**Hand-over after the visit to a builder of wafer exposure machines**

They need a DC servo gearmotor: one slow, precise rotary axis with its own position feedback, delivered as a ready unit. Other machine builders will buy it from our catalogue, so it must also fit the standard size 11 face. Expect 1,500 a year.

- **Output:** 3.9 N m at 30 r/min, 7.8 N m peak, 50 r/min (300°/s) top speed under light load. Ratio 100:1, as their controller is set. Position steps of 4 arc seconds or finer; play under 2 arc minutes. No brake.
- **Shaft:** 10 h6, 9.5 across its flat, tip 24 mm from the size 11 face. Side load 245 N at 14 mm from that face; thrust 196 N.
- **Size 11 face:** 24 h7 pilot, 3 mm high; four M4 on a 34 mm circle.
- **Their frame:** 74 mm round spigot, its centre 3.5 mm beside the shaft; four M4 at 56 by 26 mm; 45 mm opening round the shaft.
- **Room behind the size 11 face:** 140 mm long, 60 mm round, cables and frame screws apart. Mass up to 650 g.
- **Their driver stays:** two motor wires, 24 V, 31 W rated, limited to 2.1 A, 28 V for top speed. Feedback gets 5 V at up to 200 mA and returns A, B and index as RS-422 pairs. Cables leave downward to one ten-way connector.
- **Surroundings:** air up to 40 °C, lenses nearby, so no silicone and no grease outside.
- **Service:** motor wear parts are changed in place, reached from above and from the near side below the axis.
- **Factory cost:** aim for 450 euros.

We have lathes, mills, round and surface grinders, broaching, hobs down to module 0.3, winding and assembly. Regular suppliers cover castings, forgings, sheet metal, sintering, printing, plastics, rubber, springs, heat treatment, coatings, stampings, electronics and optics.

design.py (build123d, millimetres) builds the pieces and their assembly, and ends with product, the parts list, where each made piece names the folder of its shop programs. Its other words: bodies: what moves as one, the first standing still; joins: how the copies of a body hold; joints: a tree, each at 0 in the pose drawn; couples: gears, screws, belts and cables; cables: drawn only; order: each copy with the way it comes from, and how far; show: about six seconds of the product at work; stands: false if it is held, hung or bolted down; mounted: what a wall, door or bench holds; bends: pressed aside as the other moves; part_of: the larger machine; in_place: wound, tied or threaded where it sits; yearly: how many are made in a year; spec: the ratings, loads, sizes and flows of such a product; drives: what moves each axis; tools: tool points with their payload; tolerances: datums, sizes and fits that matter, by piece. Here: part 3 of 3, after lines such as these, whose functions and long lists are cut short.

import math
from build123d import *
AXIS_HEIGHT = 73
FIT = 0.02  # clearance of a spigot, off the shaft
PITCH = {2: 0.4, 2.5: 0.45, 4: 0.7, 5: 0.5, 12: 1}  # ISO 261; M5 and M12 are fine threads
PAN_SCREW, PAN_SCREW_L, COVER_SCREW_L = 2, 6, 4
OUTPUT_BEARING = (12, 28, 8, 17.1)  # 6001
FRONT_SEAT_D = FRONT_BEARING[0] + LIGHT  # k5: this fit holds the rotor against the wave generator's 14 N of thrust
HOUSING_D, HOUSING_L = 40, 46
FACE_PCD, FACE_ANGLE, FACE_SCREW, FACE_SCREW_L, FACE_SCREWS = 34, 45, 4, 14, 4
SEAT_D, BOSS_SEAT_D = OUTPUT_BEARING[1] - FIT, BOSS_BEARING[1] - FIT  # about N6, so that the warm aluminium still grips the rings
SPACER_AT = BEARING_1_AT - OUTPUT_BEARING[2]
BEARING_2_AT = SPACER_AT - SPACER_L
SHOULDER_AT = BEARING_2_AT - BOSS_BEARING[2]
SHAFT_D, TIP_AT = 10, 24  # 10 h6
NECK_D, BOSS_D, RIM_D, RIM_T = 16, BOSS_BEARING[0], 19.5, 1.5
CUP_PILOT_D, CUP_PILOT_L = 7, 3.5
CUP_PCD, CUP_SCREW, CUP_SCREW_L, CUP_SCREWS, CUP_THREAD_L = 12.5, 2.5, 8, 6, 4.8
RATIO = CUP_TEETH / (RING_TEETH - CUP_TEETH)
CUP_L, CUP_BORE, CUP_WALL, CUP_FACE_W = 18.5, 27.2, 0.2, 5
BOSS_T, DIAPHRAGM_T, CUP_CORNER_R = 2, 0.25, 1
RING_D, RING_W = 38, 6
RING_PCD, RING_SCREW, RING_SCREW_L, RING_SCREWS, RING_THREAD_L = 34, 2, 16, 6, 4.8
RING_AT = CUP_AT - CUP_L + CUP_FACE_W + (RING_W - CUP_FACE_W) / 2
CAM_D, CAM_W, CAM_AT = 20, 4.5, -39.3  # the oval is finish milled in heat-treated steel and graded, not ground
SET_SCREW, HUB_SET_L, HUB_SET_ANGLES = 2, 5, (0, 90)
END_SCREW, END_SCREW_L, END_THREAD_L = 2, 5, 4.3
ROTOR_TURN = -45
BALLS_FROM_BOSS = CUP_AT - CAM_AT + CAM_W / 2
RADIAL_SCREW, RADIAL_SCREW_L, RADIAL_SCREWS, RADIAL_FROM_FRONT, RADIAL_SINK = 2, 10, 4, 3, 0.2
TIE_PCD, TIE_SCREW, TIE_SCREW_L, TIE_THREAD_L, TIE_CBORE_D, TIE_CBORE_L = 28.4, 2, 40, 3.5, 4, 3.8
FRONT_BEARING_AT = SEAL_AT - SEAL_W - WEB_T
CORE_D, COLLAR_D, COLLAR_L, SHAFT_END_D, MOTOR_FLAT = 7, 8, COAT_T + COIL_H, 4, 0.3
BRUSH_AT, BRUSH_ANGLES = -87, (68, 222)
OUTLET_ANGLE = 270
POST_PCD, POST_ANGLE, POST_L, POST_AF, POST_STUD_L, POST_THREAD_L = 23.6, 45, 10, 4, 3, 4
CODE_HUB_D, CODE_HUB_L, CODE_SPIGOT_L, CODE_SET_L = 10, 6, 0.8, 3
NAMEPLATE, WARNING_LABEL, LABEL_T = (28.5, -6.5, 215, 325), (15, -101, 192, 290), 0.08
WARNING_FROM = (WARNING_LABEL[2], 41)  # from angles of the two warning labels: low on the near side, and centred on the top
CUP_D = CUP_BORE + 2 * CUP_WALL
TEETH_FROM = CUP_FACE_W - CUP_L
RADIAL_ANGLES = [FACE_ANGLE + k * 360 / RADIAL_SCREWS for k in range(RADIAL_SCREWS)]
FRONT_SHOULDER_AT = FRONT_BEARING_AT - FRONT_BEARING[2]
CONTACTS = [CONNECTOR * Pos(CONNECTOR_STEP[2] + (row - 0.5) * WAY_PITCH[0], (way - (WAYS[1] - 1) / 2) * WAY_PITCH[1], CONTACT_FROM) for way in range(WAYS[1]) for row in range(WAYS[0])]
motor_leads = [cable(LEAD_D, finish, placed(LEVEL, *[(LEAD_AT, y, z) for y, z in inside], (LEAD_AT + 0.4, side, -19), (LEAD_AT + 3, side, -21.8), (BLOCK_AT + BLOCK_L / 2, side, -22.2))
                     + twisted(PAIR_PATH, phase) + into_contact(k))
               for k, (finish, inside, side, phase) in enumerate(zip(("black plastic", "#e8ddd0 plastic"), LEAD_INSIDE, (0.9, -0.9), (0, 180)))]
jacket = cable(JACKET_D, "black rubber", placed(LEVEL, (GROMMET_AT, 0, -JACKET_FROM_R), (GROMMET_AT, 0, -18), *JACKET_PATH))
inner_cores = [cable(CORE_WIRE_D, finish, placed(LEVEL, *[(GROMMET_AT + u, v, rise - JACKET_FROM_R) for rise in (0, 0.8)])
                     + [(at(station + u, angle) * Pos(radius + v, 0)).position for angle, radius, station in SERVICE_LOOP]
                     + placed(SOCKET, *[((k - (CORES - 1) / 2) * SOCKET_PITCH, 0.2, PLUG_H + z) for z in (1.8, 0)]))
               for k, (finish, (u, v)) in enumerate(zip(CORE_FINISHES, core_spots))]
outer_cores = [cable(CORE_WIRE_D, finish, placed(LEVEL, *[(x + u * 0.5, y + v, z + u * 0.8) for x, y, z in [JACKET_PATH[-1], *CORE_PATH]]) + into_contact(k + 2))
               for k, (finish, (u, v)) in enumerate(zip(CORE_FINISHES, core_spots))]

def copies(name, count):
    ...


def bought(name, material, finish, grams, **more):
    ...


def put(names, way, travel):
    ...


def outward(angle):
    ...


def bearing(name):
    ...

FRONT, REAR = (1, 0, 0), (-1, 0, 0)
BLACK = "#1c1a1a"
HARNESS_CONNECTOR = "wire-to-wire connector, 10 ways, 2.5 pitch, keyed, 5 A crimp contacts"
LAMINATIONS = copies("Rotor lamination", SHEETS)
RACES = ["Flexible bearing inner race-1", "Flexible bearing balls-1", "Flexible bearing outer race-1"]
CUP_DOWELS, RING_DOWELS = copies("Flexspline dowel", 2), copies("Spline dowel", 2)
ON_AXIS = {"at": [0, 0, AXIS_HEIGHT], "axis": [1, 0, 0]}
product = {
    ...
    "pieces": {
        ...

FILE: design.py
        "Encoder mask": bought("four-field encoder mask for 1000 lines, ring 20 x 11, slits in 0.01 of electroformed nickel on a stainless carrier with open windows", "stainless steel", "blackened steel", 0.17),
        "Code disc": bought("encoder code disc, 1000 lines and index, chrome on glass, 19 x 6 x 0.5", "glass", "clear", 0.3),
        "Encoder socket": bought("JST SH header BM08B-SRSS-TB, 8 ways, keyed, 1 A", "PA9T", "ivory plastic", 0.15),
        "Encoder plug": bought("JST SH plug SHR-08V-S, 8 ways, keyed, friction lock, 1 A", "PBT", "white plastic", 0.1),
        "Standoff": bought("male-female hexagon standoff M2 x 10 + 3, 4 across flats, brass", "brass", "brass", 1.2,
                           threads=[{"male": True, "d": PAN_SCREW, "pitch": PITCH[PAN_SCREW], "from": [0, 0, 0], "to": [0, 0, -POST_STUD_L]},
                                    {"male": False, "d": PAN_SCREW, "pitch": PITCH[PAN_SCREW], "from": [0, 0, POST_L], "to": [0, 0, POST_L - POST_THREAD_L]}]),
        "Grommet": bought("rubber grommet for a 6 mm hole, 6 x 4, 1.5 mm panel", "rubber", "black rubber", 0.2, flexible=True),
        "Lead bush": bought("snap bush for a 5.5 mm hole, nylon", "pa66", "white plastic", 0.05, flexible=True),
        "Nameplate": bought("adhesive label 28.5 x 38, polyester", "polyester film", "#2a2a2c plastic", 0.1),
        "Warning label": bought("adhesive label 15 x 27, metallised polyester, printed with the hot surface sign and the words: Hot, let the motor cool first", "polyester film", "#c8c8d0 plastic", 0.04),
        "Connector housing": bought(HARNESS_CONNECTOR, "PBT", "#48484c plastic", 2.6),
        "Connector contact": bought(HARNESS_CONNECTOR, "brass", "gold", 0.15),
        "Cable tie": bought("cable tie 4.8 x 200, nylon, 220 N", "pa66", BLACK + " plastic", 0.5, flexible=True),
        "Relief tie": bought("cable tie 2.5 x 100, heat-stabilised nylon, 80 N", "pa66", "white plastic", 0.15, flexible=True),
        "Pair tie": bought("cable tie 2.5 x 100, heat-stabilised nylon, 80 N", "pa66", "#dcdcd8 plastic", 0.15, flexible=True),
        "Shrink sleeve": bought("heat-shrink sleeve 4.8 x 5, clear", "PVC", "clear", 0.02),
        "Marker sleeve": bought("cable marker sleeve 4 x 13", "PVC", "#d8c020 plastic", 0.07),
        # All screws and the bearing nut are set with thread lock; the brush plugs stay dry, to conduct.
        "Bracket screw": {"bought": f"ISO4762 M{FACE_SCREW}x{FACE_SCREW_L}", "finish": "stainless steel"},
        "Flexspline screw": {"bought": f"ISO4762 M{CUP_SCREW}x{CUP_SCREW_L}", "finish": "blackened steel"},
        "Spline screw": {"bought": f"ISO4762 M{RING_SCREW}x{RING_SCREW_L}", "finish": "blackened steel"},
        "Radial screw": {"bought": f"ISO10642 M{RADIAL_SCREW}x{RADIAL_SCREW_L}", "finish": "blackened steel"},
        "Through screw": {"bought": f"ISO4762 M{TIE_SCREW}x{TIE_SCREW_L}", "finish": "zinc steel"},
        "End screw": {"bought": f"ISO4762 M{END_SCREW}x{END_SCREW_L}", "finish": "blackened steel"},
        "Hub set screw": {"bought": f"ISO4026 M{SET_SCREW}x{HUB_SET_L}", "finish": "blackened steel"},
        "Disc set screw": {"bought": f"ISO4026 M{SET_SCREW}x{CODE_SET_L}", "finish": "blackened steel"},
        "Pan screw": {"bought": f"ISO7045 M{PAN_SCREW}x{PAN_SCREW_L}", "finish": "blackened steel"},
        "Cover screw": {"bought": f"ISO7045 M{PAN_SCREW}x{COVER_SCREW_L}", "finish": "blackened steel"},
    },
    "bodies": {
        "frame": ["Gear housing-1"],
        "output": ["Output shaft-1", "Output bearing inner ring-1", "Boss bearing inner ring-1", "Shaft shim-1", "Bearing nut-1", *CUP_DOWELS, "Flexspline-1", "Clamp ring-1",
                   *copies("Flexspline screw", CUP_SCREWS)],
        # Only the oval of the flexible bearing's outer race goes round with the rotor; its steel stays with the cup, and the balls roll between
        "rotor": ["Motor shaft-1", *LAMINATIONS, "Core coating-1", "Rotor winding-1", "Commutator core-1", "Commutator bars-1", "Front bearing inner ring-1", "Rear bearing inner ring-1",
                  "Input hub-1", "Coupling disc-1", "Wave generator cam-1", *RACES, "Hub circlip-1", *copies("Hub set screw", 2), "End washer-1", "End screw-1",
                  "Disc hub-1", "Code disc-1", "Disc set screw-1"],
    },
    "joins": [
        *[[f"{name} bearing inner ring-1", "Output shaft-1", "press"] for name in ("Output", "Boss")],  # a js5 seat, at most a light press; the nut draws them to their shoulders
        *[[f"{name} bearing outer ring-1", "Gear housing-1", "press"] for name in ("Output", "Boss")],
        *[[name, "Motor shaft-1", "press"] for name in (*LAMINATIONS, "Commutator core-1", "Front bearing inner ring-1", "Rear bearing inner ring-1")],
        *[[*pair, "glue"] for pair in zip(LAMINATIONS, LAMINATIONS[1:])],  # the strip's bonding varnish
        ["Core coating-1", "Motor shaft-1", "glue"],
        ["Rotor winding-1", "Core coating-1", "glue"],  # the trickled varnish
        *[[name, piece, "press"] for name in CUP_DOWELS for piece in ("Output shaft-1", "Flexspline-1")],
        *[[name, "Gear housing-1", "press"] for name in RING_DOWELS],
        ["Rotor winding-1", "Commutator bars-1", "solder"],  # the taps are fused under the bars' hooks
        ["Flexible bearing inner race-1", "Wave generator cam-1", "press"],  # graded to its cam and set with retaining compound; the fit alone holds 110 N, against 14 of thrust
        *[["Gasket-1", name, "glue"] for name in ("Gear housing-1", "Adapter ring-1")],
        ["Shaft seal-1", "Motor flange-1", "press"],
        ["Lead bush-1", "Brush end-1", "snap"],
        *[[name, "Motor can-1", "glue"] for name in copies("Stator magnet", 2)],
        *[join for k in (1, 2) for join in ([f"Brush holder-{k}", f"Brush tube-{k}", "press"], [f"Brush holder-{k}", "Brush end-1", "glue"],
                                            [f"Brush cap-{k}", f"Brush holder-{k}", "press"], ["Suppression capacitor-1", f"Brush tube-{k}", "solder"])],
        ["Encoder LED-1", "Sensor housing-1", "glue"],
        ["Encoder mask-1", "Sensor housing-1", "glue"],
        ["Code disc-1", "Disc hub-1", "glue"],
        ["Encoder socket-1", "Encoder board-1", "solder"],
        ["Encoder plug-1", "Encoder socket-1", "press"],
        ["Encoder LED-1", "Encoder board-1", "solder"],
        ["Nameplate-1", "Gear housing-1", "glue"],
        *[[name, "Encoder cover-1", "glue"] for name in copies("Warning label", 2)],
    ],
    "joints": [
        {"name": "output", "type": "hinge", "on": "frame", "moves": "output", **ON_AXIS},
        {"name": "motor", "type": "hinge", "on": "frame", "moves": "rotor", **ON_AXIS},
    ],
    # The cam's bearing presses the cup's teeth into the ring at two places; each motor turn sets the cup back by two teeth.
    "couples": [{"follows": "motor", "drive": "output", "ratio": -RATIO, "between": ["Flexible bearing outer race-1", "Flexspline-1"]}],
    "bends": [["Flexspline-1", "Flexible bearing outer race-1"]],
    # The rated torque holds with the bracket on the host's metal frame, which takes most of the 16 W of loss; the brush end then reaches about 75 C in air of 40.
    "drives": [{"joint": "output", "by": ["Stator magnet-1", "Rotor winding-1"], "rated": 3.9, "peak": 7.8, "speed": 300, "brake": False}],

    "tools": [{"on": "Output shaft-1", "at": [14, 0, AXIS_HEIGHT], "payload_kg": 25}],  # the shaft's radial rating of 245 N, as a mass on the axis
    # Both rails come from the host's servo driver through the ten-way connector; the host's stop circuit cuts the motor's rail. There is no brake or fan.
    #   24 V, 1.3 A rated, from the driver's H-bridge, which limits the current to 2.1 A and gives 28 V for the top speed:
    #     ways 1 and 2, twisted pair of 0.5 mm2 soldered to the brush tubes, brushes, commutator, winding.
    #   5 V, 0.17 A: ways 3 and 4, jacketed cable, encoder plug, board, LED. The cable's screen joins way 4.
    #   A, B and index as RS-422 pairs: board, encoder plug, jacketed cable, ways 5 to 10, the driver's counter input.
    "cables": [*motor_leads, jacket, *inner_cores, *outer_cores],
    "order": [
        {"put": ["Gear housing-1"]},
        put(RING_DOWELS, REAR, 14),
        put(bearing("Output"), REAR, 50),  # the housing is warmed to 80 C for both bearings
        put("Bearing spacer-1", REAR, 45),
        {"group": "output shaft", "steps": [{"put": ["Output shaft-1"]}, put(CUP_DOWELS, REAR, 8), put(bearing("Boss"), FRONT, 52), put("Shaft shim-1", FRONT, 38)]},
        put("@output shaft", REAR, 75),  # a sleeve through the housing's mouth backs the front inner ring
        put("Housing shim-1", REAR, 30),
        put("Housing circlip-1", REAR, 30),
        put("Bearing nut-1", FRONT, 30),
        put("Flexspline-1", REAR, 25),
        put("Clamp ring-1", REAR, 25),
        put(copies("Flexspline screw", CUP_SCREWS), REAR, 30),
        put("Circular spline-1", REAR, 12),  # an oval plug holds the cup in its working shape meanwhile; the teeth then keep it so
        {"put": ["Gasket-1"], "in_place": "poured"},
        {"group": "adapter", "steps": [{"put": ["Adapter ring-1"]}, put("O-ring-1", FRONT, 5)]},
        put("@adapter", REAR, 8),
        put(copies("Spline screw", RING_SCREWS), REAR, 25),
        {"group": "motor", "steps": [
            {"put": ["Motor flange-1"]},
            put(bearing("Front"), REAR, 12),
            put("Flange shim-1", REAR, 8),
            put("Flange circlip-1", REAR, 8),
            {"group": "armature", "steps": [
                {"put": ["Motor shaft-1"]},
                {"group": "stack", "steps": [{"put": LAMINATIONS[:1]}, *[put(name, REAR, 2) for name in LAMINATIONS[1:]]]},  # baked to one block on a comb in the slots
                put("@stack", REAR, 52),
                {"put": ["Core coating-1"], "in_place": "poured"},
                put(["Commutator core-1", "Commutator bars-1"], REAR, 32),  # the press tool keys a gap between two bars to a slot
                {"put": ["Rotor winding-1"], "in_place": "wound"},
                put(bearing("Rear"), REAR, 20)]},
            put("@armature", REAR, 30),  # a sleeve through the seal's seat backs the inner ring
            put("Shaft seal-1", FRONT, 18),
            {"group": "stator", "steps": [{"put": ["Motor can-1"]}, put(copies("Stator magnet", 2), REAR, 25)]},  # on a mandrel that is keyed to the can's notch and stops on its register
            put("@stator", REAR, 55),
            {"group": "brush end", "steps": [
                {"put": ["Brush end-1"]},
                *[step for k, a in enumerate(BRUSH_ANGLES, 1) for step in (
                    {"group": f"holder {k}", "steps": [{"put": [f"Brush holder-{k}"]}, put(f"Brush tube-{k}", outward(a), 14)]}, put(f"@holder {k}", outward(a), 16))],
                put("Lead bush-1", outward(OUTLET_ANGLE), 6),
                put("Suppression capacitor-1", FRONT, 14),
                {"put": ["Relief tie-1"], "in_place": "tied"},
                put("Wave washer-1", FRONT, 24)]},
            put("@brush end", REAR, 35),
            put(copies("Through screw", 2), REAR, 50),
            *[step for k, a in enumerate(BRUSH_ANGLES, 1) for step in (put([f"Brush carbon-{k}", f"Brush spring-{k}", f"Brush terminal-{k}"], outward(a), 20),
                                                                       put(f"Brush plug-{k}", outward(a), 8), put(f"Brush cap-{k}", outward(a), 4))],
            put("Lead block-1", outward(OUTLET_ANGLE), 6),
            put("Pan screw-1", outward(OUTLET_ANGLE), 14),
            {"group": "optics", "steps": [{"put": ["Sensor housing-1"]}, put("Encoder LED-1", REAR, 12), put("Encoder mask-1", REAR, 8), put("O-ring-2", FRONT, 4)]},
            put("@optics", REAR, 14),
            put(["Pan screw-2", "Pan screw-3"], REAR, 18),
            {"group": "disc", "steps": [{"put": ["Disc hub-1"]}, put("Code disc-1", REAR, 4)]},
            put("@disc", REAR, 14),
            put("Disc set screw-1", outward(ROTOR_TURN), 16),
            {"group": "board", "steps": [{"put": ["Encoder board-1"]}, put("Encoder socket-1", REAR, 6)]},
            put("@board", REAR, 6),
            put(copies("Standoff", 2), REAR, 14),
            {"group": "cover", "steps": [{"put": ["Encoder cover-1"]}, put("Grommet-1", outward(OUTLET_ANGLE), 8), {"put": ["Relief tie-2"], "in_place": "tied"}]},
            put("Encoder plug-1", REAR, 6),  # the cover hangs beside it on the service loop while the channels are trimmed
            put("@cover", REAR, 30),
            put(copies("Cover screw", 2), REAR, 10),
            {"group": "wave generator", "steps": [
                {"put": ["Input hub-1"]},
                put("Coupling disc-1", REAR, 12),
                put("Wave generator cam-1", REAR, 10),
                put(RACES, REAR, 10),
                put("Hub circlip-1", REAR, 5)]},
            put("@wave generator", FRONT, 15),
            put("End washer-1", FRONT, 4),
            put("End screw-1", FRONT, 8),
            *[put(f"Hub set screw-{k}", outward(ROTOR_TURN + a), 16) for k, a in enumerate(HUB_SET_ANGLES, 1)]]},
        put("@motor", REAR, 28),  # greased, with the cam's long axis set to the cup's; the race's corners lead it into the mouth
        *[put(f"Radial screw-{k}", outward(a), 14) for k, a in enumerate(RADIAL_ANGLES, 1)],
        put("Bracket-1", FRONT, 28),
        put(copies("Spring washer", FACE_SCREWS), FRONT, 22),
        put(copies("Bracket screw", FACE_SCREWS), FRONT, 24),
        put("Nameplate-1", outward(OUTLET_ANGLE), 12),
        *[put(f"Warning label-{k}", outward(a + (WARNING_LABEL[3] - WARNING_LABEL[2]) / 2), 10) for k, a in enumerate(WARNING_FROM, 1)],
        put(["Marker sleeve-1", "Shrink sleeve-1"], (0, -1, 0), 20),
        put(["Connector housing-1", *copies("Connector contact", len(CONTACTS))], (0, -1, 0), 30),
        {"put": [*copies("Cable tie", 2), "Pair tie-1"], "in_place": "tied"},
    ],
    "show": [
        {"move": {"output": 270}, "seconds": 1.5},
        {"move": {"output": 90}, "seconds": 1.2},
        {"move": {"output": 180}, "seconds": 0.8},
        {"move": {"output": -180}, "seconds": 2},
        {"move": {"output": 0}, "seconds": 1},
    ],
    "tolerances": {
        "Gear housing": {"general": "ISO 2768-mK", "datums": [[HOUSING_D / 2 - 1, 0, 0], [SEAT_D / 2, 0, SPACER_AT]],
                         "features": [{"at": [0, 0, SPACER_AT], "d": SEAT_D, "size": "JS6", "ra": 0.8},
                                      {"at": [0, 0, SHOULDER_AT + 1], "d": BOSS_SEAT_D, "size": "JS6", "position": 0.025, "ra": 0.8},
                                      {"at": [0, 0, RING_AT - RING_W / 2], "d": RING_D, "size": "H7", "position": 0.025}]},
        "Output shaft": {"general": "ISO 2768-fH", "datums": [[BOSS_D / 2 + 1, 0, SHOULDER_AT], [BOSS_D / 2, 0, BEARING_2_AT - 1]],
                         "features": [{"at": [BOSS_D / 2, 0, BEARING_2_AT - 1], "size": "js5", "ra": 0.4}, {"at": [OUTPUT_BEARING[0] / 2, 0, SPACER_AT + 2], "size": "js5", "ra": 0.4},
                                      {"at": [SHAFT_D / 2, 0, TIP_AT / 2], "size": "h6", "position": 0.02, "ra": 0.8}]},
        "Flexspline": {"general": "ISO 2768-fH", "datums": [[BOSS_D / 2 - 0.6, 0, 0], [CUP_PILOT_D / 2, 0, -BOSS_T / 2]],
                       "features": [{"at": [CUP_BORE / 2, 0, -BALLS_FROM_BOSS], "size": "H5", "position": 0.01, "ra": 0.4},  # the ground bore, over the balls
                                    {"at": [0, 0, TEETH_FROM / 2], "d": CUP_D, "size": "js7", "position": 0.025, "ra": 0.4},
                                    {"at": [CUP_PILOT_D / 2, 0, -BOSS_T / 2], "size": "H6"}]},
        "Circular spline": {"general": "ISO 2768-fH", "datums": [[RING_D / 2 - 0.6, 0, 0], [(RING_D - FIT) / 2, 0, -RING_W / 2]],
                            "features": [{"at": [(RING_D - FIT) / 2, 0, -RING_W / 2], "size": "js6", "ra": 0.8}]},
        "Wave generator cam": {"general": "ISO 2768-fH", "datums": [[0, CAM_D / 3, -CAM_W]]},  # across its lobes within 0.012, in three classes
        "Motor shaft": {"general": "ISO 2768-fH", "datums": [[CORE_D / 2 - 0.2, 0, FRONT_SHOULDER_AT], [FRONT_SEAT_D / 2, 0, FRONT_BEARING_AT]],
                        "features": [{"at": [FRONT_SEAT_D / 2, 0, FRONT_BEARING_AT], "size": "js5", "ra": 0.4}]},
        "together": [["Flexspline", "Output shaft"]],  # each cup is screwed to its shaft for a last pass of the reamer, and the two stay a pair
    },
    "stands": False,
    "mounted": ["Bracket-1"],  # the host machine holds the bracket; the connector hangs on its ten crimped wires
    "part_of": "wafer exposure machine",
    "spec": {
        "grams": 560,
        "volts": 24,
        "watts": 31,
        "rpm": 3000,
        "mates": [["Gear housing-1", f"PCD {FACE_PCD}"]],
        "loads": [{"joint": "output", "newton_metres": 7.8},
                  {"on": "Output shaft-1", "newtons": 245, "way": [0, 0, -1], "at": [14, 0, AXIS_HEIGHT]},
                  {"on": "Output shaft-1", "newtons": 196, "way": [-1, 0, 0], "at": [TIP_AT, 0, AXIS_HEIGHT]}],
    },
}
